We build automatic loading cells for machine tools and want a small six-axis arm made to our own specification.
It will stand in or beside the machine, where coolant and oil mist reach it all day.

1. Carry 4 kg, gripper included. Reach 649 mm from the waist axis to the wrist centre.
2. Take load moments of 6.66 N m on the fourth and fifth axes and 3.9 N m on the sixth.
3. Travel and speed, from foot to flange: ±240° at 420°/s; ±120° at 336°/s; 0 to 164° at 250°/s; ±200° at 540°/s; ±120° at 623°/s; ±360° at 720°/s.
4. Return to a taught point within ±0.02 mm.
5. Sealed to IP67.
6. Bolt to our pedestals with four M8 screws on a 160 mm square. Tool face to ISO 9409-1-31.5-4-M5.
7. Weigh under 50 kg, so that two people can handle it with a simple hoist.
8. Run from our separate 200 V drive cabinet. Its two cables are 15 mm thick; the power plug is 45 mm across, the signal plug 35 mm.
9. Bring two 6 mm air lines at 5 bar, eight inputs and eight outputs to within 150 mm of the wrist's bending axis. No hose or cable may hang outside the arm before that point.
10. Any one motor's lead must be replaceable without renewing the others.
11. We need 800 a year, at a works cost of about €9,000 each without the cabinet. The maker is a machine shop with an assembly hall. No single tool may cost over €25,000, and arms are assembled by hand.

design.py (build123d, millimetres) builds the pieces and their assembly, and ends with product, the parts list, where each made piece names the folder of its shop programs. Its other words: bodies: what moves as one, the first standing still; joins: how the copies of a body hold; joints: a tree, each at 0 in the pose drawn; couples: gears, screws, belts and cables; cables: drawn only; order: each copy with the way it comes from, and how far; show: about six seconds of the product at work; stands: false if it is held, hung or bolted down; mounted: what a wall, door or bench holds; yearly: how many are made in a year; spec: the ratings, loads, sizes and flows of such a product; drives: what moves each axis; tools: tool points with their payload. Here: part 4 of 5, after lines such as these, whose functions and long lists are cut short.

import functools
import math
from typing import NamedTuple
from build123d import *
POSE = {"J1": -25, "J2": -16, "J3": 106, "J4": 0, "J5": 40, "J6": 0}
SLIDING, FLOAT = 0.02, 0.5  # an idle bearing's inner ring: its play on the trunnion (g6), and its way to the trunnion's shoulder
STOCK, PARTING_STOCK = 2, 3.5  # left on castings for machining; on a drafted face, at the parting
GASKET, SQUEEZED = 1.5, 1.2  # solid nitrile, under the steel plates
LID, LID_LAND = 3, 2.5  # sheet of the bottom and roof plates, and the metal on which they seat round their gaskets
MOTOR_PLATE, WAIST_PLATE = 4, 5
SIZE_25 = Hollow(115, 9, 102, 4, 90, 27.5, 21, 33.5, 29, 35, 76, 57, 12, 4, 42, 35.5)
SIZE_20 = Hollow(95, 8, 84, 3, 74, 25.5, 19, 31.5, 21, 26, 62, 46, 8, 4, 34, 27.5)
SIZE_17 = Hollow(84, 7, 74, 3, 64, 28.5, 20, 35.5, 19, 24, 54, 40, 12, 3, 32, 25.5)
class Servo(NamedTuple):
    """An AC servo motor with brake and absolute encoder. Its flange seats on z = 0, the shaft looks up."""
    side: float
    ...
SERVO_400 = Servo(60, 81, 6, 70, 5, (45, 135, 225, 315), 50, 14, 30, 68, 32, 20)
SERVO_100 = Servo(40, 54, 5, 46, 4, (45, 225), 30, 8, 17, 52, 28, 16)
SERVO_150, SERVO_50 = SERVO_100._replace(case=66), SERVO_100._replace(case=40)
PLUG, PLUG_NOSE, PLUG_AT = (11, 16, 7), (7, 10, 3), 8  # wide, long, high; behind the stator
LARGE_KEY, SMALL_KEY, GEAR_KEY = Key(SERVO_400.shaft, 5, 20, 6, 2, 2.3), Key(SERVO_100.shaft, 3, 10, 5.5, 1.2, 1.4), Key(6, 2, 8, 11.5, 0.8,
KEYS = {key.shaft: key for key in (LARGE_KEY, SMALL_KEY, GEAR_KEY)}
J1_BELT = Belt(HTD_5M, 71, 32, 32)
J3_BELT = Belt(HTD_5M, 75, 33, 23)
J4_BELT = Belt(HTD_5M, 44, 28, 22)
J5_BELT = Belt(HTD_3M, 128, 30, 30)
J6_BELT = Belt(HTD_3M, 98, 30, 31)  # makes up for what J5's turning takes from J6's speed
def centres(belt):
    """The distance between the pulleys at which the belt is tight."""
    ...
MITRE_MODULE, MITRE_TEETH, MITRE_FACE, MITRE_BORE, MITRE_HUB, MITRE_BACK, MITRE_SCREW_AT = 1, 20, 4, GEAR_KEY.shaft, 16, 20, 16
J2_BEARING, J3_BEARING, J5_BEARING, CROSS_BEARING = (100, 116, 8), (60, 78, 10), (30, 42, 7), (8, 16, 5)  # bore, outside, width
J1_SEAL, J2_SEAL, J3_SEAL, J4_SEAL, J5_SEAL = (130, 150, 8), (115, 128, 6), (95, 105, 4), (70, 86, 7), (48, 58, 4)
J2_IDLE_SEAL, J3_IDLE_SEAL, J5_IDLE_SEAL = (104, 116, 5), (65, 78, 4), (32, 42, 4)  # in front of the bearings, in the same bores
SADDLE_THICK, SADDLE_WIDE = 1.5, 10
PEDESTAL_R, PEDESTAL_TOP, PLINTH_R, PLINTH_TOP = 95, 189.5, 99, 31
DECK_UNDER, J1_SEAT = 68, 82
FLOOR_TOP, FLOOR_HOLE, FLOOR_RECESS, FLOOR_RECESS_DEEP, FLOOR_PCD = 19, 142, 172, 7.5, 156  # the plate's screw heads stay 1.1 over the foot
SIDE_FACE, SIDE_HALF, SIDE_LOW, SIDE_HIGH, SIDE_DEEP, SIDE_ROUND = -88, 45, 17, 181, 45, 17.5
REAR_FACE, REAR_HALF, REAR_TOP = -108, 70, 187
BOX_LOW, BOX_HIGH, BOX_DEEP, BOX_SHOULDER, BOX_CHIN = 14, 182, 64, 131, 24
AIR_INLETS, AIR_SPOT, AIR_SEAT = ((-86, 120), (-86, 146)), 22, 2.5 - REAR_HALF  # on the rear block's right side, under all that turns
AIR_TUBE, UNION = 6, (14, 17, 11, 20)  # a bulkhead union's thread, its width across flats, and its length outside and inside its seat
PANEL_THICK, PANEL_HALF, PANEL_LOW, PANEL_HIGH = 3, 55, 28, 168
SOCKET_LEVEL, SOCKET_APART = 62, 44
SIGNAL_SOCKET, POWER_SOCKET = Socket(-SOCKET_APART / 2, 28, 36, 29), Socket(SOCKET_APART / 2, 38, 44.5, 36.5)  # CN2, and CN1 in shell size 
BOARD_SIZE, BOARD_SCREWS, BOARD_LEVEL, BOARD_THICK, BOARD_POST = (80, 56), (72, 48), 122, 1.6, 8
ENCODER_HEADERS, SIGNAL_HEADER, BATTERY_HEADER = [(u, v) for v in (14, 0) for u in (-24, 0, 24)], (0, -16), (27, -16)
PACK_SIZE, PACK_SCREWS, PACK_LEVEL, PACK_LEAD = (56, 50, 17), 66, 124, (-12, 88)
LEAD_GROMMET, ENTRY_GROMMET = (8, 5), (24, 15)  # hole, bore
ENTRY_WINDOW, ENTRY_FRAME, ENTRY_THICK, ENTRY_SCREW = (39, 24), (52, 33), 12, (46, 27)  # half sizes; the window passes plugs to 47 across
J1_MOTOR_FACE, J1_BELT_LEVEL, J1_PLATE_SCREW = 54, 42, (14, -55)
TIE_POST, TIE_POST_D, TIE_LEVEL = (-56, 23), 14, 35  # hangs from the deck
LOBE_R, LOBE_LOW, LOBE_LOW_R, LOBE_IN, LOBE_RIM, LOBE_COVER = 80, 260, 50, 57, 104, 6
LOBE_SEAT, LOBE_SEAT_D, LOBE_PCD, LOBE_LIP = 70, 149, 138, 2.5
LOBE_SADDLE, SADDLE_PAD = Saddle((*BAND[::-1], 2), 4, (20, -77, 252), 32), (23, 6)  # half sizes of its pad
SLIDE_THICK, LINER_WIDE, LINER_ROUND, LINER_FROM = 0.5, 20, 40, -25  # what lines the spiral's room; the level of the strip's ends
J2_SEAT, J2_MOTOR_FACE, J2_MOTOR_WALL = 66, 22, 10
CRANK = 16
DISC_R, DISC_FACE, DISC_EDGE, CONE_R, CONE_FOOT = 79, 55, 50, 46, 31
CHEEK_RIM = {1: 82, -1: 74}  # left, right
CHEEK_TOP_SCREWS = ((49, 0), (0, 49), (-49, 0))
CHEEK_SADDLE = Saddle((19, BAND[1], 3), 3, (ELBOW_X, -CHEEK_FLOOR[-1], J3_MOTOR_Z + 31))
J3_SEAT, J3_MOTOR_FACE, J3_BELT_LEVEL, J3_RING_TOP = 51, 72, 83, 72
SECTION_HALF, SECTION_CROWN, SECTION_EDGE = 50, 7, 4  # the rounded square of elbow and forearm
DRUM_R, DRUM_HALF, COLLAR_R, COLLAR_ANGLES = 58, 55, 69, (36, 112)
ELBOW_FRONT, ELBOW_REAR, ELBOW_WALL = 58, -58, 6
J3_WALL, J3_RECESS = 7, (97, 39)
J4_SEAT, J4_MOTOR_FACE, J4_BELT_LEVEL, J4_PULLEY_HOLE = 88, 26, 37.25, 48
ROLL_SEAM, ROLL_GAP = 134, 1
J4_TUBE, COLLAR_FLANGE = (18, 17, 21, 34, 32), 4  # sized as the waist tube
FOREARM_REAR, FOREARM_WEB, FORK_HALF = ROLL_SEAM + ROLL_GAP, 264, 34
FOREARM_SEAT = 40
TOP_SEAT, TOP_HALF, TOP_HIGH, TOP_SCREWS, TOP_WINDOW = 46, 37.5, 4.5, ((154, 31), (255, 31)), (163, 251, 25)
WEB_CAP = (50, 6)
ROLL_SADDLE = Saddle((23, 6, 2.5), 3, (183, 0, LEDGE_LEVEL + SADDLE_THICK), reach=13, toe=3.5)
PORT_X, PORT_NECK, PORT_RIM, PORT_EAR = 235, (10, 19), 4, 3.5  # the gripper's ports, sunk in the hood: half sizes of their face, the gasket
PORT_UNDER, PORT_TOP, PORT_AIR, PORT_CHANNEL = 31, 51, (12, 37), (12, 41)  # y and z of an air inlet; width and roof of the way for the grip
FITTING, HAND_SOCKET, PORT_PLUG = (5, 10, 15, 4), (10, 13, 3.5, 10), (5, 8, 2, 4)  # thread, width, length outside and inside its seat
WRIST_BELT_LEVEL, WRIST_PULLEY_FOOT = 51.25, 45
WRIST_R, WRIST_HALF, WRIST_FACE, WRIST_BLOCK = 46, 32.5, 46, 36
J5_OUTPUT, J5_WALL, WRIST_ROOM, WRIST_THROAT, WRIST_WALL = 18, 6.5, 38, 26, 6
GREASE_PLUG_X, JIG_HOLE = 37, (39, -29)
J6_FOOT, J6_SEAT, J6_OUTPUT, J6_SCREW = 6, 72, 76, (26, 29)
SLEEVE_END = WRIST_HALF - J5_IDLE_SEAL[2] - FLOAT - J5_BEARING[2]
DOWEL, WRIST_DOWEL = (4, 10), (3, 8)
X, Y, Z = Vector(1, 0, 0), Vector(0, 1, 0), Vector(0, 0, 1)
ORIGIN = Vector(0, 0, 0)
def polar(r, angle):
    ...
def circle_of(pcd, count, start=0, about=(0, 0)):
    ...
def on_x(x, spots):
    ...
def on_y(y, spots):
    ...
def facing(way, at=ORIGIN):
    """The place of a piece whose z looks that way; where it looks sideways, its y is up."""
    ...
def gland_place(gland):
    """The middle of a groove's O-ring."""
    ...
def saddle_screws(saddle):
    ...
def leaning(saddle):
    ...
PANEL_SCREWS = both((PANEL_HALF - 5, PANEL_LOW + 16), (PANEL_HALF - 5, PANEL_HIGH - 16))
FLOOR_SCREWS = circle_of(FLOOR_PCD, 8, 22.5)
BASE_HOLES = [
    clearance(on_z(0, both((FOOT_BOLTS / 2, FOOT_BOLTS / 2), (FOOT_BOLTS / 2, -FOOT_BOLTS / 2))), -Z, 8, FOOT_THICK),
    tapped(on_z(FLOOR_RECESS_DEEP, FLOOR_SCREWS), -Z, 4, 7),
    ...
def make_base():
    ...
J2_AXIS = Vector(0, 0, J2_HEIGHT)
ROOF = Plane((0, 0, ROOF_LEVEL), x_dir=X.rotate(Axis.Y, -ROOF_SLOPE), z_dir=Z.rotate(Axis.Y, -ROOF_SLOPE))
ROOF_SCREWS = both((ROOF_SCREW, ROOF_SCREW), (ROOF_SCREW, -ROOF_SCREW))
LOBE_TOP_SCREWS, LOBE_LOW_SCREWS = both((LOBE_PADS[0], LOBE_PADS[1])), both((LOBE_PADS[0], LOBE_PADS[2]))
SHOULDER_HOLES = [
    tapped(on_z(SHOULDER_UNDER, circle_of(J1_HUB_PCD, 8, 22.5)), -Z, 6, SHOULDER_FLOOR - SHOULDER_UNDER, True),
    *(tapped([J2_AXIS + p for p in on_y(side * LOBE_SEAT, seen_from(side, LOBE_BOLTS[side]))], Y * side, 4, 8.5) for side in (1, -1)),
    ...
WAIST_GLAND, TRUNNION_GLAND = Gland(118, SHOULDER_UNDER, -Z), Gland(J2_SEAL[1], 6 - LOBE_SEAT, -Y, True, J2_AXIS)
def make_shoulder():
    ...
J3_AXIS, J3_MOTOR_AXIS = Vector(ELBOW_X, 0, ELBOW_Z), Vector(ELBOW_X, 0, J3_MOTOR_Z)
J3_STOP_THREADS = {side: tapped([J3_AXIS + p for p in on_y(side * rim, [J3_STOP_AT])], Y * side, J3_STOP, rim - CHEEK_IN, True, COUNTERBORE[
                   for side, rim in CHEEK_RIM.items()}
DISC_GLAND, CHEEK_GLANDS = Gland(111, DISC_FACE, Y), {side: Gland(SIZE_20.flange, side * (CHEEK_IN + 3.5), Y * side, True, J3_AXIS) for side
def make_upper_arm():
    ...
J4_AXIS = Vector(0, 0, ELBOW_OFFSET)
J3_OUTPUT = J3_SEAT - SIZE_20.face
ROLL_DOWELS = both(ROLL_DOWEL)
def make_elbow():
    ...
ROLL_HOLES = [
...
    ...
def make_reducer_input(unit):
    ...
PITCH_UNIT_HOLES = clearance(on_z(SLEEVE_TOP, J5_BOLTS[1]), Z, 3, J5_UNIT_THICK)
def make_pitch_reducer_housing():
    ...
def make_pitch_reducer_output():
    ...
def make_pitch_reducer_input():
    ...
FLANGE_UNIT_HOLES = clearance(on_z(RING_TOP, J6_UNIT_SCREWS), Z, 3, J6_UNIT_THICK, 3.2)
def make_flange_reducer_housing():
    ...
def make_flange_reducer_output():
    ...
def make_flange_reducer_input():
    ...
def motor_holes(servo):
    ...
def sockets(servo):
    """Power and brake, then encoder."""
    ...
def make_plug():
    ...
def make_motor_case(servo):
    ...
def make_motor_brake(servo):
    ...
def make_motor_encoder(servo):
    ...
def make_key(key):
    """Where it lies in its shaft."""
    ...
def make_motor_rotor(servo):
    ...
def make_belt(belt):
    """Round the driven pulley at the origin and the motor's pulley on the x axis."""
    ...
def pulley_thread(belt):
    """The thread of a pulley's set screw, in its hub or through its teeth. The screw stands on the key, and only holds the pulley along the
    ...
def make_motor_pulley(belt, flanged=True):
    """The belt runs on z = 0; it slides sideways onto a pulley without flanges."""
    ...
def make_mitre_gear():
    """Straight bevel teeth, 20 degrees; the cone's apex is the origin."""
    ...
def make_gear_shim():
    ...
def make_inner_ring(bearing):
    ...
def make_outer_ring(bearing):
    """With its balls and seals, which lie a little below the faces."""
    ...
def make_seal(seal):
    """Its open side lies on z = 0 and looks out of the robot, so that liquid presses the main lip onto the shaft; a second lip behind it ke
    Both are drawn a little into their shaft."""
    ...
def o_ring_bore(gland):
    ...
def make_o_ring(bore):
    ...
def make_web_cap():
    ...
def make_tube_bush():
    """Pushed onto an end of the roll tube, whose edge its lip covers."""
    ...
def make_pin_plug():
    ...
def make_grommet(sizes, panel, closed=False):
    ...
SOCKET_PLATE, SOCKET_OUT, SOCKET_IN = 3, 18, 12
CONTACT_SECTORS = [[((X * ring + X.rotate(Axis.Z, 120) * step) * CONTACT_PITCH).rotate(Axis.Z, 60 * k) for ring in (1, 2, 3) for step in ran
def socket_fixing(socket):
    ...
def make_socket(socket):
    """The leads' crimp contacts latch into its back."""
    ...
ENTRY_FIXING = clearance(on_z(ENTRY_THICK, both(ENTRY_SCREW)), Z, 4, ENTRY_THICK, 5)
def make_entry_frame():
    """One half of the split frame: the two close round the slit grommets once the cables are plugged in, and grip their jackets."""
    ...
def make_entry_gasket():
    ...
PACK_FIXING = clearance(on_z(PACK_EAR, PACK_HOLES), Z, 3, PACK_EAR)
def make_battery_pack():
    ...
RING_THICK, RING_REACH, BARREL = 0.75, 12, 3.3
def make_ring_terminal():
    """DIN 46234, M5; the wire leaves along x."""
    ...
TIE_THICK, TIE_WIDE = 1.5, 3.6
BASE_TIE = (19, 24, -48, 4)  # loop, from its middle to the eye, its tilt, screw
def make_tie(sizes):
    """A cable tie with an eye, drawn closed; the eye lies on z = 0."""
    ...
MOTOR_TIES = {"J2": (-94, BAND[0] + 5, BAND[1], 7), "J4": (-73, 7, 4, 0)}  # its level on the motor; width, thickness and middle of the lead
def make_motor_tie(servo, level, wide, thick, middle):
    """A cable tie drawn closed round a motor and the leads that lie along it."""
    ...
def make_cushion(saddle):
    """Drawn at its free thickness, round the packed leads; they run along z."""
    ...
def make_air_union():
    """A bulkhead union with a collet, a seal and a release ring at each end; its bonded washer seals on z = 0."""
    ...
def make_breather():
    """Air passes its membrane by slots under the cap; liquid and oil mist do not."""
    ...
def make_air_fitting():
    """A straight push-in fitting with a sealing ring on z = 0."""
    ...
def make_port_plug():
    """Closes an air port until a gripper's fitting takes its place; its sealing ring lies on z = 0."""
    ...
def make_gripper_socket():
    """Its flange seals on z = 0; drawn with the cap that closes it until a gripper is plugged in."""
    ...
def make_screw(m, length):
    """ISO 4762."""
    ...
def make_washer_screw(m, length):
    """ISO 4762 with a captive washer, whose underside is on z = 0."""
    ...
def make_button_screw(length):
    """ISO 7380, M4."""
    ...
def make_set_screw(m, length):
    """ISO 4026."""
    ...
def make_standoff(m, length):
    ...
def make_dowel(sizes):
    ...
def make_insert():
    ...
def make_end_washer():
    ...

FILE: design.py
# ---------------------------------------------------------------- where things stand

def point(frame, p=ORIGIN):
    return [round(v, 3) for v in (frame * Pos(p)).position]


def heading(frame, way):
    return [round(v, 6) for v in (frame * Pos(way)).position - frame.position]


BASE = Rot(0, 0, -90)
SHOULDER = BASE * Rot(0, 0, POSE["J1"])
ARM = SHOULDER * Pos(J2_AXIS) * Rot(0, POSE["J2"] + CRANK, 0)
ELBOW = ARM * Pos(J3_AXIS) * Rot(0, POSE["J3"] - 90 - CRANK, 0)
ROLL = ELBOW * Pos(J4_AXIS)
FORE = ROLL * Rot(POSE["J4"], 0, 0)
PITCHED = FORE * Pos(J5_AXIS) * Rot(0, POSE["J5"], 0)
TOOL = PITCHED * facing(X) * Rot(0, 0, POSE["J6"])

LOBES = {side: SHOULDER * facing(Y * side, J2_AXIS) for side in (1, -1)}
CHEEKS = {side: ARM * facing(Y * side, J3_AXIS) for side in (1, -1)}
FORKS = {side: FORE * Plane(J5_AXIS, x_dir=-X, z_dir=Y * side).location for side in (1, -1)}
J1_UNIT = BASE * Pos(0, 0, J1_SEAT)
J2_UNIT = ARM * facing(Y, Y * J2_SEAT)
J3_UNIT = ARM * facing(-Y, J3_AXIS + Y * J3_SEAT)
J4_UNIT = ROLL * facing(X, X * J4_SEAT)
J6_UNIT = PITCHED * facing(X)
J3_INPUT_AT = J3_UNIT * Rot(0, 0, 90)  # a groove of its pulley looks away from the motor
WAIST_PULLEY_AT, ELBOW_PULLEY_AT, ROLL_PULLEY_AT = (place * Pos(0, 0, -unit.tail) for place, unit in ((J1_UNIT, SIZE_25), (J3_INPUT_AT, SIZE_20), (J4_UNIT, SIZE_17)))


class Drive(NamedTuple):
    """A motor: its link, and the places of its case and rotor, and of its belt, pulley and plate if it has them."""
    servo: Servo
    link: str
    motor: Location
    rotor: Location
    belt: Location = None
    pulley: Location = None
    plate: Location = None


def belt_drive(servo, link, belt, frame, at, toward, way, level, plugs):
    """The belt runs from the joint's axis toward the motor, level above its flange; plugs turns the motor about its shaft."""
    band = frame * Plane(at, x_dir=toward, z_dir=way).location
    shaft = band * Pos(centres(belt), 0, 0)
    pulley = shaft * Rot(0, 0, 180 * (belt.teeth % 2) / belt.driver)
    return Drive(servo, link, shaft * Pos(0, 0, -level) * Rot(0, 0, plugs), pulley * Pos(0, 0, -level), band, pulley, shaft * Pos(0, 0, -level))


J2_MOTOR = ARM * facing(Y, Y * J2_MOTOR_FACE) * Rot(0, 0, 180)
DRIVES = {
    "J1": belt_drive(SERVO_400, "base", J1_BELT, BASE, Z * J1_BELT_LEVEL, -Y, -Z, J1_MOTOR_FACE - J1_BELT_LEVEL, 90),
    "J2": Drive(SERVO_400, "upper arm", J2_MOTOR, J2_MOTOR * Rot(0, 0, 180)),
    "J3": belt_drive(SERVO_150, "upper arm", J3_BELT, ARM, J3_AXIS + Y * J3_BELT_LEVEL, -Z, Y, J3_BELT_LEVEL - J3_MOTOR_FACE, -90),
    "J4": belt_drive(SERVO_100, "elbow", J4_BELT, ROLL, X * J4_BELT_LEVEL, -Z, X, J4_BELT_LEVEL - J4_MOTOR_FACE, 90),
    "J5": belt_drive(SERVO_100, "forearm", J5_BELT, FORE, J5_AXIS + Y * WRIST_BELT_LEVEL, -X, Y, WRIST_BELT_LEVEL - FOREARM_SEAT, 0),
    "J6": belt_drive(SERVO_50, "forearm", J6_BELT, FORE, J5_AXIS - Y * WRIST_BELT_LEVEL, -X, -Y, WRIST_BELT_LEVEL - FOREARM_SEAT, 180),
}
BELTS = {"J1": J1_BELT, "J3": J3_BELT, "J4": J4_BELT, "J5": J5_BELT, "J6": J6_BELT}
WATTS = {SERVO_400: 400, SERVO_150: 150, SERVO_100: 100, SERVO_50: 50}
WRIST_DRIVES = [DRIVES["J5"], DRIVES["J6"]]
J6_INPUT = PITCHED * Plane(ORIGIN, x_dir=-Y, z_dir=X).location * Rot(0, 0, 180 / MITRE_TEETH - POSE["J5"])  # a tooth of one gear stands in a gap of the other
MITRE_GEARS = [FORKS[-1], J6_INPUT]
KEYED = {  # body, key, the place of its shaft
    **{f"{joint} motor": (f"{joint} rotor", KEYS[drive.servo.shaft], drive.rotor) for joint, drive in DRIVES.items()},
    "pitch pulley": ("J5 input", SMALL_KEY, FORKS[1] * Pos(0, 0, FOREARM_SEAT)), "cross pulley": ("cross shaft", SMALL_KEY, FORKS[-1] * Pos(0, 0, FOREARM_SEAT)),
    "cross gear": ("cross shaft", GEAR_KEY, FORKS[-1]), "flange gear": ("J6 input", GEAR_KEY, J6_INPUT),
}

PANEL_AT = BASE * facing(-X, X * REAR_FACE)
PANEL_OUT = PANEL_AT * Pos(0, 0, PANEL_THICK)
PANEL_IN = BASE * facing(X, X * REAR_FACE)
SOCKETS = {socket: PANEL_OUT * Pos(socket.u, SOCKET_LEVEL) for socket in PANEL_SOCKETS}
ENTRY_AT = PANEL_AT * Pos(0, ENTRY_LEVEL, BOX_DEEP)
ENTRY_HALVES = [ENTRY_AT, ENTRY_AT * Rot(0, 0, 180)]
PACK_AT = PANEL_OUT * Pos(0, PACK_LEVEL)
BOARD_AT = PANEL_IN * Pos(0, BOARD_LEVEL, BOARD_POST)
BOTTOM_AT = BASE * facing(-Z, Z * FLOOR_RECESS_DEEP)
ROOF_AT = SHOULDER * ROOF.location * Pos(0, 0, -SQUEEZED)
LOBE_SADDLE_AT, CHEEK_SADDLE_AT = SHOULDER * leaning(LOBE_SADDLE) * facing(-Y), ARM * leaning(CHEEK_SADDLE) * facing(-Y)
ROLL_SADDLE_AT, SADDLE_BAR_AT = (FORE * Plane(ROLL_SADDLE.at, x_dir=Y, z_dir=way).location for way in (-Z, Z))
LOBE_CUSHION_AT, CHEEK_CUSHION_AT, ROLL_CUSHION_AT = (place * facing(Y, (0, -SADDLE_WIDE / 2, saddle.high / 2))
                                                      for place, saddle in ((LOBE_SADDLE_AT, LOBE_SADDLE), (CHEEK_SADDLE_AT, CHEEK_SADDLE), (ROLL_SADDLE_AT, ROLL_SADDLE)))
LOOP_DRUM_AT = ARM * facing(-Y, Y * (J2_MOTOR_FACE - SERVO_400.case - SERVO_400.brake))
EARTH_LUGS = [*(BASE * Plane(p + X * STOCK, x_dir=-Z, z_dir=-X).location for p in BASE_HOLES[8].at), SHOULDER * Plane(SHOULDER_HOLES[8].at[0] + Y, x_dir=-Z, z_dir=-Y).location]
BASE_TIE_AT = BASE * Plane((*TIE_POST, TIE_LEVEL), x_dir=Y, z_dir=-Z).location
DOWELS = [*(ROLL * facing(X, p) for p in on_x(ELBOW_FRONT - DOWEL[1] / 2, ROLL_DOWELS)), TOOL * Pos(*TOOL_DOWEL, J6_OUTPUT - DOWEL[1] / 2)]
PIN_PLUG_AT, END_WASHER_AT = FORE * facing(Y, FOREARM_HOLES[10].at[0] - Y * FOREARM_HOLES[10].sunk), ARM * facing(Y, Y * COUPLING_END)
O_RINGS = {  # link, its place, groove
    "waist": ("shoulder", SHOULDER, WAIST_GLAND), "trunnion": ("shoulder", SHOULDER, TRUNNION_GLAND), "disc": ("upper arm", ARM, DISC_GLAND),
    "left cheek": ("upper arm", ARM, CHEEK_GLANDS[1]), "right cheek": ("upper arm", ARM, CHEEK_GLANDS[-1]), "roll housing": ("elbow", ROLL, ROLL_GLAND),
    "roll hub": ("forearm", FORE, HUB_GLAND), "left fork": ("forearm", FORE, FORK_GLANDS[1]), "right fork": ("forearm", FORE, FORK_GLANDS[-1]),
    "wrist": ("wrist", PITCHED, WRIST_GLAND), "flange housing": ("wrist", PITCHED, FLANGE_GLAND),
}
OVER_GASKET = Pos(0, 0, SQUEEZED)
COVERS = {  # link, cover, place
    "Motor cover": ("base", MOTOR_COVER, [BASE * facing(-Y, Y * SIDE_FACE)]),
    "Connector box": ("base", CONNECTOR_BOX, [PANEL_AT]),
    "Lobe cover": ("shoulder", LOBE_COVER_SIZES, [LOBES[side] * Pos(0, 0, LOBE_RIM) for side in (1, -1)]),
    "Cheek cover": ("upper arm", CHEEK_COVER_SIZES, [CHEEKS[side] * Pos(0, 0, CHEEK_RIM[side]) for side in (1, -1)]),
    "Elbow cap": ("elbow", ELBOW_CAP, [ELBOW * facing(-X, X * ELBOW_REAR)]),
    "Left cover": ("forearm", LEFT_COVER, [FORE * Plane(Y * SECTION_HALF, x_dir=X, z_dir=Y).location]),
    "Right cover": ("forearm", RIGHT_COVER, [FORE * facing(-Y, -Y * SECTION_HALF)]),
    "Top cover": ("forearm", TOP_COVER, [FORE * Pos(0, 0, TOP_SEAT)]),
}
GASKETS = {"Motor cover": "Motor gasket", "Connector box": "Box gasket", "Lobe cover": "Lobe gasket", "Cheek cover": "Cheek gasket", "Elbow cap": "Cap gasket",
           "Left cover": "Left gasket", "Right cover": "Right gasket", "Top cover": "Top gasket"}
COVER_SCREWS = {"Lobe cover": "Sealing screw M4x10", "Cheek cover": "Sealing screw M4x12", "Left cover": "Screw M4x12", "Right cover": "Screw M4x12"}
ARM_MOUTH, ELBOW_MOUTH, WRIST_MOUTH = ARM * facing(Y, -Y * DISC_FACE), ELBOW * facing(Y, -Y * DRUM_HALF), PITCHED * facing(Y, -Y * WRIST_HALF)
ARM_BEARING_AT, ELBOW_BEARING_AT, WRIST_BEARING_AT = (mouth * Pos(0, 0, seal[2] + FLOAT) for mouth, seal in ((ARM_MOUTH, J2_IDLE_SEAL), (ELBOW_MOUTH, J3_IDLE_SEAL), (WRIST_MOUTH, J5_IDLE_SEAL)))
CROSS_BEARINGS = [FORKS[-1] * Pos(0, 0, level) for level in (SLEEVE_END, WRIST_PULLEY_FOOT - CROSS_BEARING[2])]


class Fastening(NamedTuple):
    body: str
    screw: str
    places: list


def fastening(body, screw, frame, holes):
    return Fastening(body, screw, [frame * Plane(p - holes.out * holes.sunk, z_dir=holes.out).location for p in holes.at])


def through_sheet(body, screw, frame, level, spots):
    return Fastening(body, screw, [frame * Pos(u, v, level) for u, v in spots])


def set_screw(body, m, frame, key, level=0, length=6):
    """Along x, with its tip on a key."""
    return Fastening(body, f"Set screw M{m}x{length}", [frame * facing(X, (key.top + length, 0, level))])


FASTENINGS = {
    "waist pulley": fastening("J1 input", "Screw M3x12", WAIST_PULLEY_AT, WAIST_PULLEY.screws),
    "J1 unit": fastening("base", "Screw M4x16", J1_UNIT, flange_holes(SIZE_25)),
    "J1 motor": fastening("base", "Washer screw M5x12", DRIVES["J1"].motor, motor_holes(SERVO_400)),
    "J1 pulley": set_screw("J1 rotor", 4, DRIVES["J1"].pulley, LARGE_KEY, pulley_thread(J1_BELT).at[0].Z),
    "J1 plate": through_sheet("base", "Washer screw M6x16", DRIVES["J1"].motor, WAIST_PLATE, WAIST_SLOTS),
    "waist hub": fastening("shoulder", "Screw M6x20", SHOULDER, WAIST_HUB_HOLES[1]),
    "waist tube": fastening("shoulder", "Screw M3x8", SHOULDER, WAIST_TUBE_HOLES),
    "J1 output": fastening("shoulder", "Screw M4x14", SHOULDER, WAIST_HUB_HOLES[0]),
    "roof": through_sheet("shoulder", "Button screw M4x10", ROOF_AT, SQUEEZED + LID, ROOF_SCREWS),
    "origin plug": fastening("shoulder", "Screw M5x8", SHOULDER, SHOULDER_HOLES[5]),
    "coupling": fastening("J2 rotor", "Screw M3x8", ARM * facing(Y), COUPLING_HOLES[0]),
    "J2 unit": fastening("upper arm", "Screw M4x30", J2_UNIT, flange_holes(SIZE_25)),
    "J2 output": fastening("shoulder", "Screw M4x14", LOBES[1], OUTPUT_CUP_HOLES[2]),
    "output cup": fastening("shoulder", "Screw M4x16", LOBES[1], OUTPUT_CUP_HOLES[0]),
    "J2 motor": fastening("upper arm", "Screw M5x16", J2_MOTOR, motor_holes(SERVO_400)),
    "loop drum": fastening("upper arm", "Screw M3x8", LOOP_DRUM_AT, LOOP_DRUM_HOLES),
    "shaft end": through_sheet("J2 rotor", "Screw M5x14", END_WASHER_AT, END_WASHER[1], [(0, 0)]),
    "shoulder trunnion": fastening("shoulder", "Screw M4x12", LOBES[-1], SHOULDER_TRUNNION_HOLES[0]),
    **{f"lobe standoffs {side}": through_sheet("shoulder", "Lobe standoff", LOBES[side], LOBE_FLANGE, LOBE_TOP_SCREWS) for side in (1, -1)},
    "J3 unit": fastening("upper arm", "Screw M3x16", J3_UNIT, flange_holes(SIZE_20)),
    "elbow pulley": fastening("J3 input", "Screw M3x8", ELBOW_PULLEY_AT, ELBOW_PULLEY.screws),
    "elbow ring": fastening("upper arm", "Screw M4x14", CHEEKS[1], ELBOW_RING_HOLES[0]),
    "J3 output": through_sheet("elbow", "Screw M4x12", ELBOW * facing(-Y), J3_WALL - J3_OUTPUT, circle_of(SIZE_20.output_pcd, SIZE_20.output_holes)),
    "elbow trunnion": fastening("upper arm", "Screw M4x16", CHEEKS[-1], ELBOW_TRUNNION_HOLES[0]),
    **{f"J3 stop {side}": fastening("upper arm", "Screw M6x12", ARM, row) for side, row in J3_STOP_THREADS.items()},
    "cheek standoffs": through_sheet("upper arm", "Cheek standoff", CHEEKS[1], J3_RING_TOP, CHEEK_TOP_SCREWS),
    **{f"{joint} motor": fastening(DRIVES[joint].link, "Screw M4x10", DRIVES[joint].motor, motor_holes(SERVO_100)) for joint in ("J3", "J4", "J5", "J6")},
    **{f"{joint} pulley": set_screw(f"{joint} rotor", 3, DRIVES[joint].pulley, SMALL_KEY) for joint in ("J3", "J4", "J5", "J6")},
    **{f"{joint} plate": through_sheet(DRIVES[joint].link, "Washer screw M4x10", DRIVES[joint].plate, MOTOR_PLATE, SMALL_SLOTS) for joint in ("J3", "J5", "J6")},
    "J4 plate": through_sheet("elbow", "Washer screw M4x12", DRIVES["J4"].motor * Rot(180, 0, 0), 0, [(u, -v) for u, v in ROLL_SLOTS]),
    "J4 unit": fastening("elbow", "Screw M3x16", J4_UNIT, flange_holes(SIZE_17)),
    "roll pulley": fastening("J4 input", "Screw M3x12", ROLL_PULLEY_AT, ROLL_PULLEY.screws),
    "origin block": fastening("elbow", "Screw M4x20", ELBOW, ORIGIN_BLOCK_HOLES[0]),
    "roll housing": fastening("elbow", "Screw M5x35", ROLL, ROLL_HOLES[1]),
    "roll hub": fastening("forearm", "Screw M4x30", FORE * facing(X), ROLL_HUB_HOLES[1]),

    "roll collar": fastening("forearm", "Screw M3x8", FORE * facing(X), ROLL_COLLAR_HOLES),
    "J4 output": fastening("forearm", "Screw M3x12", FORE * facing(X), ROLL_HUB_HOLES[0]),
    "port block": fastening("forearm", "Screw M3x10", FORE, PORT_HOLES[0]),
    "gripper socket": fastening("forearm", "Gripper socket", FORE, PORT_HOLES[1]),
    "port plugs": fastening("forearm", "Port plug", FORE, PORT_HOLES[2]),
    "air fittings": fastening("forearm", "Air fitting", FORE, PORT_HOLES[4]),
    "pitch pulley": set_screw("J5 input", 3, DRIVES["J5"].belt, SMALL_KEY),
    "J5 unit": fastening("forearm", "Screw M3x10", FORKS[1], PITCH_UNIT_HOLES),
    "J5 output": fastening("wrist", "Screw M3x8", PITCHED, WRIST_HOLES[0]),
    "cross pulley": set_screw("cross shaft", 3, DRIVES["J6"].belt, SMALL_KEY),
    "cross gear": set_screw("cross shaft", 3, FORKS[-1], GEAR_KEY, MITRE_SCREW_AT, 4),
    "sleeve": fastening("forearm", "Screw M3x10", FORKS[-1], SLEEVE_HOLES[0]),
    "J6 unit": fastening("wrist", "Screw M3x10", J6_UNIT, FLANGE_UNIT_HOLES),
    "flange gear": set_screw("J6 input", 3, J6_INPUT, GEAR_KEY, MITRE_SCREW_AT, 4),
    "flange housing": fastening("wrist", "Screw M4x14", PITCHED, J6_HOUSING_HOLES[0]),
    "tool flange": fastening("flange", "Screw M3x10", TOOL, TOOL_FLANGE_HOLES[0]),
    "grease plug": through_sheet("wrist", "Grease plug", PITCHED, WRIST_BLOCK + 0.5, [(GREASE_PLUG_X, 0)]),
    **{f"socket {k}": fastening("base", "Screw M3x6", place, socket_fixing(socket)) for k, (socket, place) in enumerate(SOCKETS.items(), 1)},
    "board posts": through_sheet("base", "Board standoff", PANEL_IN, 0, PANEL_POSTS),
    "board": through_sheet("base", "Screw M3x6", BOARD_AT, BOARD_THICK, BOARD_HOLES),
    "battery": fastening("base", "Screw M3x6", PACK_AT, PACK_FIXING),
    "panel": through_sheet("base", "Screw M4x10", PANEL_OUT, 0, PANEL_SCREWS),
    "lobe saddle": through_sheet("shoulder", "Screw M4x8", LOBE_SADDLE_AT, SADDLE_THICK, saddle_screws(LOBE_SADDLE)),
    "cheek saddle": through_sheet("upper arm", "Screw M3x6", CHEEK_SADDLE_AT, SADDLE_THICK, saddle_screws(CHEEK_SADDLE)),
    "roll saddle": through_sheet("forearm", "Screw M3x10", SADDLE_BAR_AT, SADDLE_BAR.thick, saddle_screws(ROLL_SADDLE)),
    "base tie": through_sheet("base", "Screw M4x8", BASE_TIE_AT, TIE_THICK, [(0, 0)]),
    **{f"earth {k}": through_sheet(link, "Screw M5x8", place, RING_THICK, [(0, 0)]) for k, (link, place) in enumerate(zip(("base", "base", "shoulder"), EARTH_LUGS), 1)},
    "air unions": fastening("base", "Air union", BASE, BASE_HOLES[4]),
    "breather": fastening("base", "Breather", BASE, BASE_HOLES[12]),
    "stop threads": fastening("base", "Screw M8x10", BASE, BASE_HOLES[10]),
    **{f"entry {k}": fastening("base", "Screw M4x12", place, ENTRY_FIXING) for k, place in enumerate(ENTRY_HALVES, 1)},
    "bottom": through_sheet("base", "Button screw M4x10", BOTTOM_AT, SQUEEZED + LID, FLOOR_SCREWS),
    **{f"{name}-{k}": through_sheet(link, COVER_SCREWS.get(name, "Screw M4x10"), place, cover.seat, cover.screws) for name, (link, cover, places) in COVERS.items() for k, place in enumerate(places, 1)},
}


def seats(screw):
    return [place for row in FASTENINGS.values() if row.screw == screw for place in row.places]


def glands(bore):
    return [frame * gland_place(gland) for _, frame, gland in O_RINGS.values() if o_ring_bore(gland) == bore]


def key_places(key):
    return [place for _, size, place in KEYED.values() if size == key]


def motors(servo):
    return [drive for drive in DRIVES.values() if drive.servo == servo]


def covered(name):
    return COVERS[name][2]


if __name__ == "__main__":
    assembly = Compound(children=[
        BASE * make_base(),  # Base-1
        BASE * facing(-Z, Z * PEDESTAL_TOP) * make_seal(J1_SEAL),  # J1 seal-1
        J1_UNIT * make_reducer_housing(SIZE_25),  # J1 reducer housing-1
        SHOULDER * Pos(0, 0, J1_SEAT) * make_reducer_output(SIZE_25),  # J1 reducer output-1
        J1_UNIT * make_reducer_input(SIZE_25),  # J1 reducer input-1
        WAIST_PULLEY_AT * make_waist_pulley(),  # Waist pulley-1
        DRIVES["J1"].motor * make_waist_motor_plate(),  # Waist motor plate-1
        DRIVES["J1"].pulley * make_motor_pulley(J1_BELT),  # J1 motor pulley-1
        DRIVES["J1"].belt * make_belt(J1_BELT),  # J1 belt-1
        BOTTOM_AT * make_bottom_gasket(),  # Bottom gasket-1
        BOTTOM_AT * OVER_GASKET * make_bottom_plate(),  # Bottom plate-1
        PANEL_AT * make_connector_panel(),  # Connector panel-1
        SOCKETS[SIGNAL_SOCKET] * make_socket(SIGNAL_SOCKET),  # Signal socket-1
        SOCKETS[POWER_SOCKET] * make_socket(POWER_SOCKET),  # Power socket-1
        BOARD_AT * make_encoder_board(),  # Encoder board-1
        PACK_AT * make_battery_pack(),  # Battery pack-1
        PANEL_OUT * Pos(*PACK_LEAD) * make_grommet(LEAD_GROMMET, PANEL_THICK),  # Lead grommet-1
        *[PANEL_AT * Pos(*spot, BOX_DEEP) * make_insert() for spot in ENTRY_SCREWS],  # Insert
        ENTRY_AT * make_entry_gasket(),  # Entry gasket-1
        *[place * make_entry_frame() for place in ENTRY_HALVES],  # Entry frame
        *[ENTRY_AT * Pos(socket.u, 0, ENTRY_THICK) * make_grommet(ENTRY_GROMMET, ENTRY_THICK, True) for socket in PANEL_SOCKETS],  # Box grommet
        BASE_TIE_AT * make_tie(BASE_TIE),  # Base tie-1
        *[place * make_ring_terminal() for place in EARTH_LUGS],  # Earth terminal

        SHOULDER * make_shoulder(),  # Shoulder-1
        SHOULDER * make_waist_hub(),  # Waist hub-1
        SHOULDER * make_waist_tube(),  # Waist tube-1
        ROOF_AT * make_roof_gasket(),  # Roof gasket-1
        ROOF_AT * OVER_GASKET * make_roof_plate(),  # Roof plate-1
        LOBES[1] * Pos(0, 0, LOBE_IN + LOBE_LIP) * make_seal(J2_SEAL),  # J2 seal-1
        LOBES[1] * make_output_cup(),  # Output cup-1
        LOBES[-1] * make_shoulder_trunnion(),  # Shoulder trunnion-1
        LOBE_SADDLE_AT * make_lobe_saddle(),  # Lobe saddle-1
        LOBE_CUSHION_AT * make_cushion(LOBE_SADDLE),  # Lobe cushion-1
        LOBES[-1] * Pos(0, 0, LOBE_FLANGE + 1) * make_lobe_liner(),  # Lobe liner-1
        LOBES[-1] * Pos(0, 0, LOBE_RIM + LOBE_RIB_TIP - SLIDE_THICK) * make_slide_sheet(),  # Slide sheet-1

        ARM * make_upper_arm(),  # Upper arm-1
        ARM_BEARING_AT * make_outer_ring(J2_BEARING),  # J2 bearing outer ring-1
        ARM_BEARING_AT * make_inner_ring(J2_BEARING),  # J2 bearing inner ring-1
        ARM_MOUTH * make_seal(J2_IDLE_SEAL),  # J2 idle seal-1
        ARM * facing(Y) * make_seal_ring(),  # Seal ring-1
        J2_UNIT * make_reducer_housing(SIZE_25),  # J2 reducer housing-1
        LOBES[1] * Pos(0, 0, J2_SEAT) * make_reducer_output(SIZE_25),  # J2 reducer output-1
        J2_UNIT * make_reducer_input(SIZE_25),  # J2 reducer input-1
        ARM * facing(Y) * make_motor_coupling(),  # Motor coupling-1
        END_WASHER_AT * make_end_washer(),  # End washer-1
        J2_MOTOR * make_motor_tie(SERVO_400, *MOTOR_TIES["J2"]),  # J2 tie-1
        LOOP_DRUM_AT * make_loop_drum(),  # Loop drum-1
        CHEEKS[1] * make_elbow_ring(),  # Elbow ring-1
        CHEEKS[-1] * make_elbow_trunnion(),  # Elbow trunnion-1
        CHEEK_SADDLE_AT * make_cheek_saddle(),  # Cheek saddle-1
        CHEEK_CUSHION_AT * make_cushion(CHEEK_SADDLE),  # Cheek cushion-1
        J3_UNIT * make_reducer_housing(SIZE_20),  # J3 reducer housing-1
        ELBOW * facing(-Y, Y * J3_SEAT) * make_reducer_output(SIZE_20),  # J3 reducer output-1
        J3_INPUT_AT * make_reducer_input(SIZE_20),  # J3 reducer input-1
        ELBOW_PULLEY_AT * make_elbow_pulley(),  # Elbow pulley-1
        DRIVES["J3"].pulley * make_motor_pulley(J3_BELT),  # J3 motor pulley-1
        DRIVES["J3"].belt * make_belt(J3_BELT),  # J3 belt-1

        ELBOW * make_elbow(),  # Elbow-1
        ELBOW * facing(-Y, Y * DRUM_HALF) * make_seal(J3_SEAL),  # J3 seal-1
        ELBOW_BEARING_AT * make_outer_ring(J3_BEARING),  # J3 bearing outer ring-1
        ELBOW_BEARING_AT * make_inner_ring(J3_BEARING),  # J3 bearing inner ring-1
        ELBOW_MOUTH * make_seal(J3_IDLE_SEAL),  # J3 idle seal-1
        *[place * make_dowel(DOWEL) for place in DOWELS],  # Dowel
        ROLL * make_roll_housing(),  # Roll housing-1
        ELBOW * make_origin_block(),  # Origin block-1
        ROLL * facing(-X, X * ROLL_SEAM) * make_seal(J4_SEAL),  # J4 seal-1
        J4_UNIT * make_reducer_housing(SIZE_17),  # J4 reducer housing-1
        FORE * facing(X, X * J4_SEAT) * make_reducer_output(SIZE_17),  # J4 reducer output-1
        J4_UNIT * make_reducer_input(SIZE_17),  # J4 reducer input-1
        ROLL_PULLEY_AT * make_roll_pulley(),  # Roll pulley-1
        DRIVES["J4"].motor * make_roll_motor_plate(),  # Roll motor plate-1
        DRIVES["J4"].pulley * make_motor_pulley(J4_BELT),  # J4 motor pulley-1
        DRIVES["J4"].belt * make_belt(J4_BELT),  # J4 belt-1
        DRIVES["J4"].motor * make_motor_tie(SERVO_100, *MOTOR_TIES["J4"]),  # J4 tie-1

        FORE * make_forearm(),  # Forearm-1
        FORE * facing(X) * make_roll_hub(),  # Roll hub-1
        FORE * facing(X) * make_roll_tube(),  # Roll tube-1
        FORE * facing(X) * make_roll_collar(),  # Roll collar-1
        *[FORE * facing(way, X * end) * make_tube_bush() for way, end in ((X, J4_TUBE[4]), (-X, ROLL_TUBE_END))],  # Tube bush
        FORE * facing(X, X * (FOREARM_WEB - WEB_CAP[1] + 1)) * make_web_cap(),  # Web cap-1
        FORE * make_port_block(),  # Port block-1
        FORE * Pos(0, 0, TOP_SEAT) * make_port_gasket(),  # Port gasket-1
        PIN_PLUG_AT * make_pin_plug(),  # Pin plug-1
        ROLL_SADDLE_AT * make_roll_saddle(),  # Roll saddle-1
        ROLL_CUSHION_AT * make_cushion(ROLL_SADDLE),  # Roll cushion-1
        SADDLE_BAR_AT * make_saddle_bar(),  # Saddle bar-1
        FORKS[1] * make_pitch_reducer_housing(),  # J5 reducer housing-1
        PITCHED * facing(Y) * make_pitch_reducer_output(),  # J5 reducer output-1
        FORKS[1] * make_pitch_reducer_input(),  # J5 reducer input-1
        FORKS[-1] * make_wrist_sleeve(),  # Wrist sleeve-1
        *[place * make_outer_ring(CROSS_BEARING) for place in CROSS_BEARINGS],  # Cross bearing outer ring
        *[place * make_inner_ring(CROSS_BEARING) for place in CROSS_BEARINGS],  # Cross bearing inner ring
        FORKS[-1] * make_cross_shaft(),  # Cross shaft-1
        DRIVES["J5"].pulley * make_motor_pulley(J5_BELT),  # J5 motor pulley-1
        DRIVES["J6"].pulley * make_motor_pulley(J6_BELT),  # J6 motor pulley-1
        *[drive.belt * make_motor_pulley(J5_BELT, False) for drive in WRIST_DRIVES],  # Plain pulley
        DRIVES["J5"].belt * make_belt(J5_BELT),  # J5 belt-1
        DRIVES["J6"].belt * make_belt(J6_BELT),  # J6 belt-1

        PITCHED * make_wrist_housing(),  # Wrist housing-1
        *[PITCHED * facing(Y, p) * make_dowel(WRIST_DOWEL) for p in on_y(J5_OUTPUT - WRIST_DOWEL[1] / 2, J5_DOWELS)],  # Wrist dowel
        PITCHED * facing(-Y, Y * WRIST_HALF) * make_seal(J5_SEAL),  # J5 seal-1
        WRIST_BEARING_AT * make_outer_ring(J5_BEARING),  # J5 bearing outer ring-1
        WRIST_BEARING_AT * make_inner_ring(J5_BEARING),  # J5 bearing inner ring-1
        WRIST_MOUTH * make_seal(J5_IDLE_SEAL),  # J5 idle seal-1
        PITCHED * facing(-Y) * make_gear_case(),  # Gear case-1
        *[place * make_mitre_gear() for place in MITRE_GEARS],  # Mitre gear
        FORKS[-1] * Pos(0, 0, MITRE_BACK) * make_gear_shim(),  # Gear shim-1
        PITCHED * make_flange_housing(),  # Flange housing-1
        J6_UNIT * make_flange_reducer_housing(),  # J6 reducer housing-1
        TOOL * make_flange_reducer_output(),  # J6 reducer output-1
        J6_INPUT * make_flange_reducer_input(),  # J6 reducer input-1
        TOOL * make_tool_flange(),  # Tool flange-1

        *[drive.motor * make_motor_case(SERVO_400) for drive in motors(SERVO_400)],  # 400 W motor case
        *[drive.rotor * make_motor_rotor(SERVO_400) for drive in motors(SERVO_400)],  # 400 W motor rotor
        *[drive.motor * make_motor_brake(SERVO_400) for drive in motors(SERVO_400)],  # 400 W motor brake
        *[drive.motor * make_motor_encoder(SERVO_400) for drive in motors(SERVO_400)],  # 400 W motor encoder
        *[drive.motor * make_motor_case(SERVO_150) for drive in motors(SERVO_150)],  # 150 W motor case
        *[drive.rotor * make_motor_rotor(SERVO_150) for drive in motors(SERVO_150)],  # 150 W motor rotor
        *[drive.motor * make_motor_brake(SERVO_150) for drive in motors(SERVO_150)],  # 150 W motor brake
        *[drive.motor * make_motor_encoder(SERVO_150) for drive in motors(SERVO_150)],  # 150 W motor encoder
        *[drive.motor * make_motor_case(SERVO_100) for drive in motors(SERVO_100)],  # 100 W motor case
        *[drive.rotor * make_motor_rotor(SERVO_100) for drive in motors(SERVO_100)],  # 100 W motor rotor
        *[drive.motor * make_motor_brake(SERVO_100) for drive in motors(SERVO_100)],  # 100 W motor brake
        *[drive.motor * make_motor_encoder(SERVO_100) for drive in motors(SERVO_100)],  # 100 W motor encoder
        *[drive.motor * make_motor_case(SERVO_50) for drive in motors(SERVO_50)],  # 50 W motor case
        *[drive.rotor * make_motor_rotor(SERVO_50) for drive in motors(SERVO_50)],  # 50 W motor rotor
        *[drive.motor * make_motor_brake(SERVO_50) for drive in motors(SERVO_50)],  # 50 W motor brake
        *[drive.motor * make_motor_encoder(SERVO_50) for drive in motors(SERVO_50)],  # 50 W motor encoder
        *[place * make_key(LARGE_KEY) for place in key_places(LARGE_KEY)],  # Key 5x20
        *[place * make_key(SMALL_KEY) for place in key_places(SMALL_KEY)],  # Key 3x10
        *[place * make_key(GEAR_KEY) for place in key_places(GEAR_KEY)],  # Key 2x8
        *[DRIVES[joint].plate * make_small_motor_plate() for joint in ("J3", "J5", "J6")],  # Small motor plate
        *[drive.motor * sockets(drive.servo)[0] * make_plug() for drive in DRIVES.values()],  # Power plug
        *[drive.motor * sockets(drive.servo)[1] * make_plug() for drive in DRIVES.values()],  # Encoder plug

        *[place * make_motor_cover() for place in covered("Motor cover")],  # Motor cover
        *[place * make_motor_gasket() for place in covered("Motor cover")],  # Motor gasket
        *[place * make_connector_box() for place in covered("Connector box")],  # Connector box
        *[place * make_box_gasket() for place in covered("Connector box")],  # Box gasket
        *[place * make_lobe_cover() for place in covered("Lobe cover")],  # Lobe cover
        *[place * make_lobe_gasket() for place in covered("Lobe cover")],  # Lobe gasket
        *[place * make_cheek_cover() for place in covered("Cheek cover")],  # Cheek cover
        *[place * make_cheek_gasket() for place in covered("Cheek cover")],  # Cheek gasket
        *[place * make_elbow_cap() for place in covered("Elbow cap")],  # Elbow cap
        *[place * make_cap_gasket() for place in covered("Elbow cap")],  # Cap gasket
        *[place * make_left_cover() for place in covered("Left cover")],  # Left cover
        *[place * make_left_gasket() for place in covered("Left cover")],  # Left gasket
        *[place * make_right_cover() for place in covered("Right cover")],  # Right cover
        *[place * make_right_gasket() for place in covered("Right cover")],  # Right gasket
        *[place * make_top_cover() for place in covered("Top cover")],  # Top cover
        *[place * make_top_gasket() for place in covered("Top cover")],  # Top gasket

        *[place * make_o_ring(31.5) for place in glands(31.5)],  # O-ring 31.5
        *[place * make_o_ring(47.5) for place in glands(47.5)],  # O-ring 47.5
        *[place * make_o_ring(53.5) for place in glands(53.5)],  # O-ring 53.5
        *[place * make_o_ring(64.5) for place in glands(64.5)],  # O-ring 64.5
        *[place * make_o_ring(84.5) for place in glands(84.5)],  # O-ring 84.5
        *[place * make_o_ring(94.5) for place in glands(94.5)],  # O-ring 94.5
        *[place * make_o_ring(109.5) for place in glands(109.5)],  # O-ring 109.5
        *[place * make_o_ring(116.5) for place in glands(116.5)],  # O-ring 116.5
        *[place * make_o_ring(127.5) for place in glands(127.5)],  # O-ring 127.5

        *[place * make_screw(3, 6) for place in seats("Screw M3x6")],  # Screw M3x6
        *[place * make_screw(3, 8) for place in seats("Screw M3x8")],  # Screw M3x8
        *[place * make_screw(3, 10) for place in seats("Screw M3x10")],  # Screw M3x10
        *[place * make_screw(3, 12) for place in seats("Screw M3x12")],  # Screw M3x12
        *[place * make_screw(3, 16) for place in seats("Screw M3x16")],  # Screw M3x16
        *[place * make_screw(4, 8) for place in seats("Screw M4x8")],  # Screw M4x8
        *[place * make_screw(4, 10) for place in seats("Screw M4x10")],  # Screw M4x10
        *[place * make_screw(4, 12) for place in seats("Screw M4x12")],  # Screw M4x12
        *[place * make_screw(4, 14) for place in seats("Screw M4x14")],  # Screw M4x14
        *[place * make_screw(4, 16) for place in seats("Screw M4x16")],  # Screw M4x16
        *[place * make_screw(4, 20) for place in seats("Screw M4x20")],  # Screw M4x20
        *[place * make_screw(4, 30) for place in seats("Screw M4x30")],  # Screw M4x30
        *[place * make_screw(5, 8) for place in seats("Screw M5x8")],  # Screw M5x8
        *[place * make_screw(5, 14) for place in seats("Screw M5x14")],  # Screw M5x14
        *[place * make_screw(5, 16) for place in seats("Screw M5x16")],  # Screw M5x16
        *[place * make_screw(5, 35) for place in seats("Screw M5x35")],  # Screw M5x35
        *[place * make_screw(6, 12) for place in seats("Screw M6x12")],  # Screw M6x12
        *[place * make_screw(6, 20) for place in seats("Screw M6x20")],  # Screw M6x20
        *[place * make_screw(8, 10) for place in seats("Screw M8x10")],  # Screw M8x10
        *[place * make_button_screw(10) for place in seats("Button screw M4x10")],  # Button screw M4x10
        *[place * make_set_screw(3, 4) for place in seats("Set screw M3x4")],  # Set screw M3x4
        *[place * make_set_screw(3, 6) for place in seats("Set screw M3x6")],  # Set screw M3x6
        *[place * make_set_screw(4, 6) for place in seats("Set screw M4x6")],  # Set screw M4x6
        *[place * make_screw(4, 10) for place in seats("Sealing screw M4x10")],  # Sealing screw M4x10
        *[place * make_screw(4, 12) for place in seats("Sealing screw M4x12")],  # Sealing screw M4x12
        *[place * make_washer_screw(4, 10) for place in seats("Washer screw M4x10")],  # Washer screw M4x10
        *[place * make_washer_screw(4, 12) for place in seats("Washer screw M4x12")],  # Washer screw M4x12
        *[place * make_washer_screw(5, 12) for place in seats("Washer screw M5x12")],  # Washer screw M5x12
        *[place * make_washer_screw(6, 16) for place in seats("Washer screw M6x16")],  # Washer screw M6x16
        *[place * make_set_screw(6, 8) for place in seats("Grease plug")],  # Grease plug
        *[place * make_standoff(4, LOBE_RIM - LOBE_FLANGE) for place in seats("Lobe standoff")],  # Lobe standoff
        *[place * make_standoff(4, CHEEK_RIM[1] - J3_RING_TOP) for place in seats("Cheek standoff")],  # Cheek standoff
        *[place * make_standoff(3, BOARD_POST) for place in seats("Board standoff")],  # Board standoff

        *[place * make_air_union() for place in seats("Air union")],  # Air union
        *[place * make_breather() for place in seats("Breather")],  # Breather
        *[place * make_air_fitting() for place in seats("Air fitting")],  # Air fitting
        *[place * make_port_plug() for place in seats("Port plug")],  # Port plug
        *[place * make_gripper_socket() for place in seats("Gripper socket")],  # Gripper socket
    ])


# ---------------------------------------------------------------- harness

LINKS = {"base": BASE, "shoulder": SHOULDER, "upper arm": ARM, "elbow": ELBOW, "forearm": FORE}
SPIRAL_LEVEL, SPIRAL_STEP = LOBE_SADDLE.at[1] - LOBE_SADDLE.high / 2, 25
SPIRAL = [69, 65.5, 62.5, 59.5, 57, 55, 53.5, 52, 50.5, 49, 47.5, 46, 44.5, 43, 41.5, 40, 38.5, 37, 36, 35, 34, 33.5]  # its radius at each step, from the lobe's wall to the drum: 440 long


def spiral():
    spots = on_y(SPIRAL_LEVEL, [polar(r, k * SPIRAL_STEP - LOBE_SADDLE.lean) for k, r in enumerate(SPIRAL)])
    half = len(spots) // 2
    return [*(("shoulder", J2_AXIS + p, Y, 1, None) for p in spots[:half]), *(("upper arm", p, Y, 1, None) for p in spots[half:])]


def under_saddle(link, saddle, spread):
    way = Z.rotate(Axis.Y, saddle.lean)
    return [(link, Vector(saddle.at) - Y * saddle.high / 2 + way * side * SADDLE_WIDE / 2, spread, 1, way) for side in (-1, 1)]


# The bundle's stations: link, centre, the way in which it spreads, how far it is spread from round (0) to flat (1), and its heading where it is guided.
# It twists in the waist and roll tubes and in the elbow trunnion. At the shoulder it lies flat in a spiral of 1.5 turns, which opens to the lobe's liner at one end
# of J2's travel and closes onto the drum at the other: it is always bent the same way, and no lead to less than 8 of its diameters. Cushioned saddles in the lobe,
# the cheek and the forearm, and ties in the base and on the J2 and J4 motors, keep all that motion from the plugs.
SERVICE_RUN = [  # a loose arch behind the connector panel, which lets it out by 100
    ("base", (-73, -25, 103), X, 0, None), ("base", (-75, -20, 127), X, 0, None), ("base", (-71, -10, 144), X, 0, None), ("base", (-74, 19, 160), X, 0, None),
    ("base", (-70, 36, 157), X, 0, None), ("base", (-66, 49, 135), X, 0, None), ("base", (-72, 42, 102), X + Y, 0.2, None), ("base", (-72, 12, 65), Y, 1, None),
]
WAIST_RUN = [
    ("base", (-56, -1, 35), Y, 0, -Z.rotate(Axis.Y, BASE_TIE[2])), ("base", (-42, -1, 23), Y, 0, None), ("base", (-22, 0, 17), Y, 0, None),
    ("base", (-6, 0, 24), Y, 0, None), ("base", (0, 0, 40), Y, 0, Z), ("base", (0, 0, 46), Y, 0, Z), ("shoulder", (0, 0, 170), Y, 0, Z),
    ("shoulder", (-1, 1, 185), Y, 0, None), ("shoulder", (3, -17, 217), Y + Z, 0, None), ("shoulder", (3, -41, 222), Z + X * 0.3, 0.2, None),
    ("shoulder", (5, -70, 224), Z + X * 0.6, 0.7, None), ("shoulder", (6, -75, 226), Y * 1.2 + Z + X * 0.6, 1, None),
]
LOBE_RUN = [
    *under_saddle("shoulder", LOBE_SADDLE, Y), *spiral(),
    ("upper arm", (-29, -89.5, 17), Y + Z * 0.3, 1, None), ("upper arm", (-33.5, -85.5, 6), Y + Z * 2, 1, None),
    ("upper arm", (-35.5, -70, -7), Z, 1, Y.rotate(Axis.X, -20)), ("upper arm", (-35.5, -45, -6.5), Z, 1, None),  # tied to the motor in the trunnion's wide mouth, then clear through its bore
]
ARM_RUN = [
    ("upper arm", (-37, -27, -3), Z, 0.8, None), ("upper arm", (-41, -8, 21), Z - Y, 0, None), ("upper arm", (-47, -4, 39), -Y, 0.1, None),
    ("upper arm", (-55, -8, 89), -X - Y, 0.1, None), ("upper arm", (-57, -13, 107), -X * 2 - Y, 0.2, None),
]
ELBOW_RUN = [
    ("upper arm", (-66, -30, 140), -X, 0.1, None), ("upper arm", (-77, -46, 161), -X, 1, None), ("upper arm", (-85, -63, 182), -X, 1, None),
    *under_saddle("upper arm", CHEEK_SADDLE, -X),
    ("upper arm", (-84, -77, 247), -X, 1, None), ("upper arm", (-79, -73, 270), -X, 1, None), ("upper arm", (-81, -56, 288), -X, 1, None),
    ("elbow", (2, -52, -6), -X, 0.9, None),
]
ROLL_RUN = [
    ("elbow", (-8, -39, 15), -X, 0.1, None), ("elbow", (-14, -22, 31), -X - Y * 0.3, 0.1, None), ("elbow", (-3, -2, 43), Y - X, 0.2, None),
    ("elbow", (12, 1, 49), Y, 0, None), ("elbow", (30, 0, 50), Y, 0, X), ("elbow", (38, 0, 50), Y, 0, X), ("forearm", (108, 0, 0), Y, 0, X),
    ("forearm", (122, 0, 0), Y, 0, X), ("forearm", (134, 0, 3), Y, 0, None),
]
RUNS = [SERVICE_RUN + WAIST_RUN, LOBE_RUN, ARM_RUN, ELBOW_RUN, ROLL_RUN]


class Lead(NamedTuple):
    d: float
    lane: tuple  # its place in the round bundle, and in the flat one: along the spread, and across it
    source: tuple  # link, point, heading
    before: list  # its own way in the base
    first: int  # the station at which it joins the bundle
    runs: int
    after: list  # its own way in the last link
    target: tuple


def terminal(link, frame, at, way):
    return link, Vector(point(frame, Vector(at))), Vector(heading(frame, way))


def power_sector(k):
    return terminal("base", SOCKETS[POWER_SOCKET], sum(CONTACT_SECTORS[k], ORIGIN) / len(CONTACT_SECTORS[k]) - Z * SOCKET_IN, -Z)


def socket_pin(socket, level):
    return terminal("base", SOCKETS[socket], (0, level, -SOCKET_IN), -Z)


def on_board(header, sense=1):
    return terminal("base", BOARD_AT, (*header, BOARD_THICK), Z * sense)


def in_union(k):
    return terminal("base", BASE, on_y(AIR_SEAT + UNION[3], AIR_INLETS)[k], Y)


def at_plug(joint, k, side):
    drive = DRIVES[joint]
    return terminal(drive.link, drive.motor * sockets(drive.servo)[k], (0, side * PLUG[1] / 2, PLUG[2] / 2), -Y * side)


def at_lug(link, k, sense=1):
    return terminal(link, EARTH_LUGS[k], (RING_REACH, 0, BARREL / 2), X * sense)


def in_fitting(k):
    return terminal("forearm", FORE, PORT_INLETS[k] - X * FITTING[2], X)


def clamped(y, z):
    """Through the roll saddle, where the leads lie side by side."""
    return [Vector(ROLL_SADDLE.at) + (side * SADDLE_WIDE / 2, y, z - ROLL_SADDLE.high / 2) for side in (-1, 0, 1)]


POWER_LEAD, SMALL_LEAD, ENCODER_LEAD, TRUNK, EARTH_WIRE = 4.5, 3.5, 2.6, 4, 2.2  # diameters
LEADS = {
    "J1 power": Lead(POWER_LEAD, (), power_sector(0), [(-79, -39, 76), (-76, -39, 106), (-61, -29, 162), (-35, -68, 150), (-45, -71, 122), (-34, -61, 90)], 0, 0, [], at_plug("J1", 0, 1)),
    "J1 encoder": Lead(ENCODER_LEAD, (), on_board(ENCODER_HEADERS[0]), [(-86, -29, 133), (-67, -34, 112), (-52, -54, 84), (-37, -57, 120), (-27, -54, 170), (-4, -63, 163)], 0, 0, [], at_plug("J1", 1, -1)),
    "J2 power": Lead(POWER_LEAD, (-5.8, -4.1, -8.3, -3.3), power_sector(1), [(-83, -27, 80)], 0, 2, [(-39, -25, -18), (-27, -13, -35), (-10, -13, -41), (4, -27, -36)], at_plug("J2", 0, 1)),
    "J2 encoder": Lead(ENCODER_LEAD, (-8, 0, -9.1, 0.9), on_board(ENCODER_HEADERS[1]), [(-87, 3, 142)], 4, 2, [(-34, -33, -15), (-23, -22, -34), (-10, -29, -36)], at_plug("J2", 1, 1)),
    "J3 power": Lead(SMALL_LEAD, (7.4, -1.5, 8.8, -0.5), power_sector(4), [(-78, -21, 62)], 0, 3, [(-73, -25, 133), (-77, -23, 149)], at_plug("J3", 0, -1)),
    "J3 encoder": Lead(ENCODER_LEAD, (7.8, 1.6, 9.2, 2.5), on_board(ENCODER_HEADERS[2]), [(-82, 17, 138), (-65, 11, 154)], 4, 3, [(-79, -30, 136), (-91, -21, 154)], at_plug("J3", 1, -1)),
    "J4 power": Lead(SMALL_LEAD, (5.2, -4.2, 7.1, -3.6), power_sector(5), [(-75, -29, 66)], 0, 4,
                     [(-17, -27, 2), (-32, -25, 1), (-45, -22, 1), (-62, -27, 9), (-69, -23, 20), (-67, -10, 31), (-56, 3, 30)], at_plug("J4", 0, -1)),
    "J4 encoder": Lead(ENCODER_LEAD, (6.1, 3.6, 7.1, 4.1), on_board(ENCODER_HEADERS[3]), [(-87, -19, 127), (-76, 0, 142)], 3, 4,
                       [(-19, -34, 4), (-27, -24, 8), (-45, -22, 5), (-57, -25, 13), (-60, -19, 24), (-52, -9, 28)], at_plug("J4", 1, -1)),
    "J5 power": Lead(SMALL_LEAD, (1.7, -4.7, 0.6, -3.8), power_sector(2), [(-78, -17, 74)], 0, 5, [(162, 1, 24), *clamped(3.6, -1.2), (205, 13, 30), (188, 31, 25), (179, 25, 23)], at_plug("J5", 0, 1)),
    "J5 encoder": Lead(ENCODER_LEAD, (3.4, 4.2, 4.5, 4.2), on_board(ENCODER_HEADERS[4]), [(-86, 1, 130), (-77, 6, 145)], 4, 5, [(158, 3, 34), *clamped(4.2, 1.8), (205, 6, 33), (208, 19, 27), (195, 22, 24), (188, 4, 22)], at_plug("J5", 1, 1)),
    "J6 power": Lead(SMALL_LEAD, (-1.8, -4.6, -2.9, -3.8), power_sector(3), [(-81, -19, 66)], 0, 5, [(163, -3, 25), *clamped(-3.6, -1.2), (206, -11, 27), (228, -16, 24)], at_plug("J6", 0, 1)),
    "J6 encoder": Lead(ENCODER_LEAD, (-2.6, 4.7, -2, 4.2), on_board(ENCODER_HEADERS[5]), [(-85, 17, 125), (-79, 12, 147)], 4, 5, [(157, -3, 33), *clamped(-4.2, 1.8), (205, -8, 31), (218, -11, 26)], at_plug("J6", 1, 1)),
    "gripper signals": Lead(SMALL_LEAD, (0.3, 4, 1, 3.8), socket_pin(SIGNAL_SOCKET, -6), [(-83, 5, 59), (-85, -12, 72)], 0, 5, [(160, 1, 30), *clamped(0, 0), (205, -2, 29), (229, -1, 30)],
                            terminal("forearm", FORE, (PORT_X, 0, PORT_TOP - HAND_SOCKET[3]), Z)),
    "air 1": Lead(AIR_TUBE, (2.9, 0, 3.9, -0.1), in_union(0), [(-87, -31, 125)], 3, 5, [(163, 7, 31), *clamped(8.5, 0)], in_fitting(0)),
    "air 2": Lead(AIR_TUBE, (-3.1, 0.4, -4.7, 0.6), in_union(1), [(-86, -10, 147)], 3, 5, [(162, -7, 30), *clamped(-8.5, 0)], in_fitting(1)),
    "base earth": Lead(EARTH_WIRE, (), socket_pin(POWER_SOCKET, 0), [(-87, -25, 51), (-91, -6, 29), (-74, 6, 25), (-69, -20, 23), (-80, -46, 32), (-65, -42, 48)], 0, 0, [], at_lug("base", 1, -1)),
    "shoulder earth": Lead(EARTH_WIRE, (-3.4, -7.2, -2.3, -7.5), at_lug("base", 0), [(-67, 32, 49), (-70, 16, 42), (-68, 2, 38)], len(SERVICE_RUN), 1, [(-19, -93, 237), (-28, -83, 250)], at_lug("shoulder", 2, -1)),
    "encoder trunk": Lead(TRUNK, (), socket_pin(SIGNAL_SOCKET, 4), [(-90, 20, 68), (-82, 6, 86), (-84, 2, 96)], 0, 0, [], on_board(SIGNAL_HEADER, -1)),
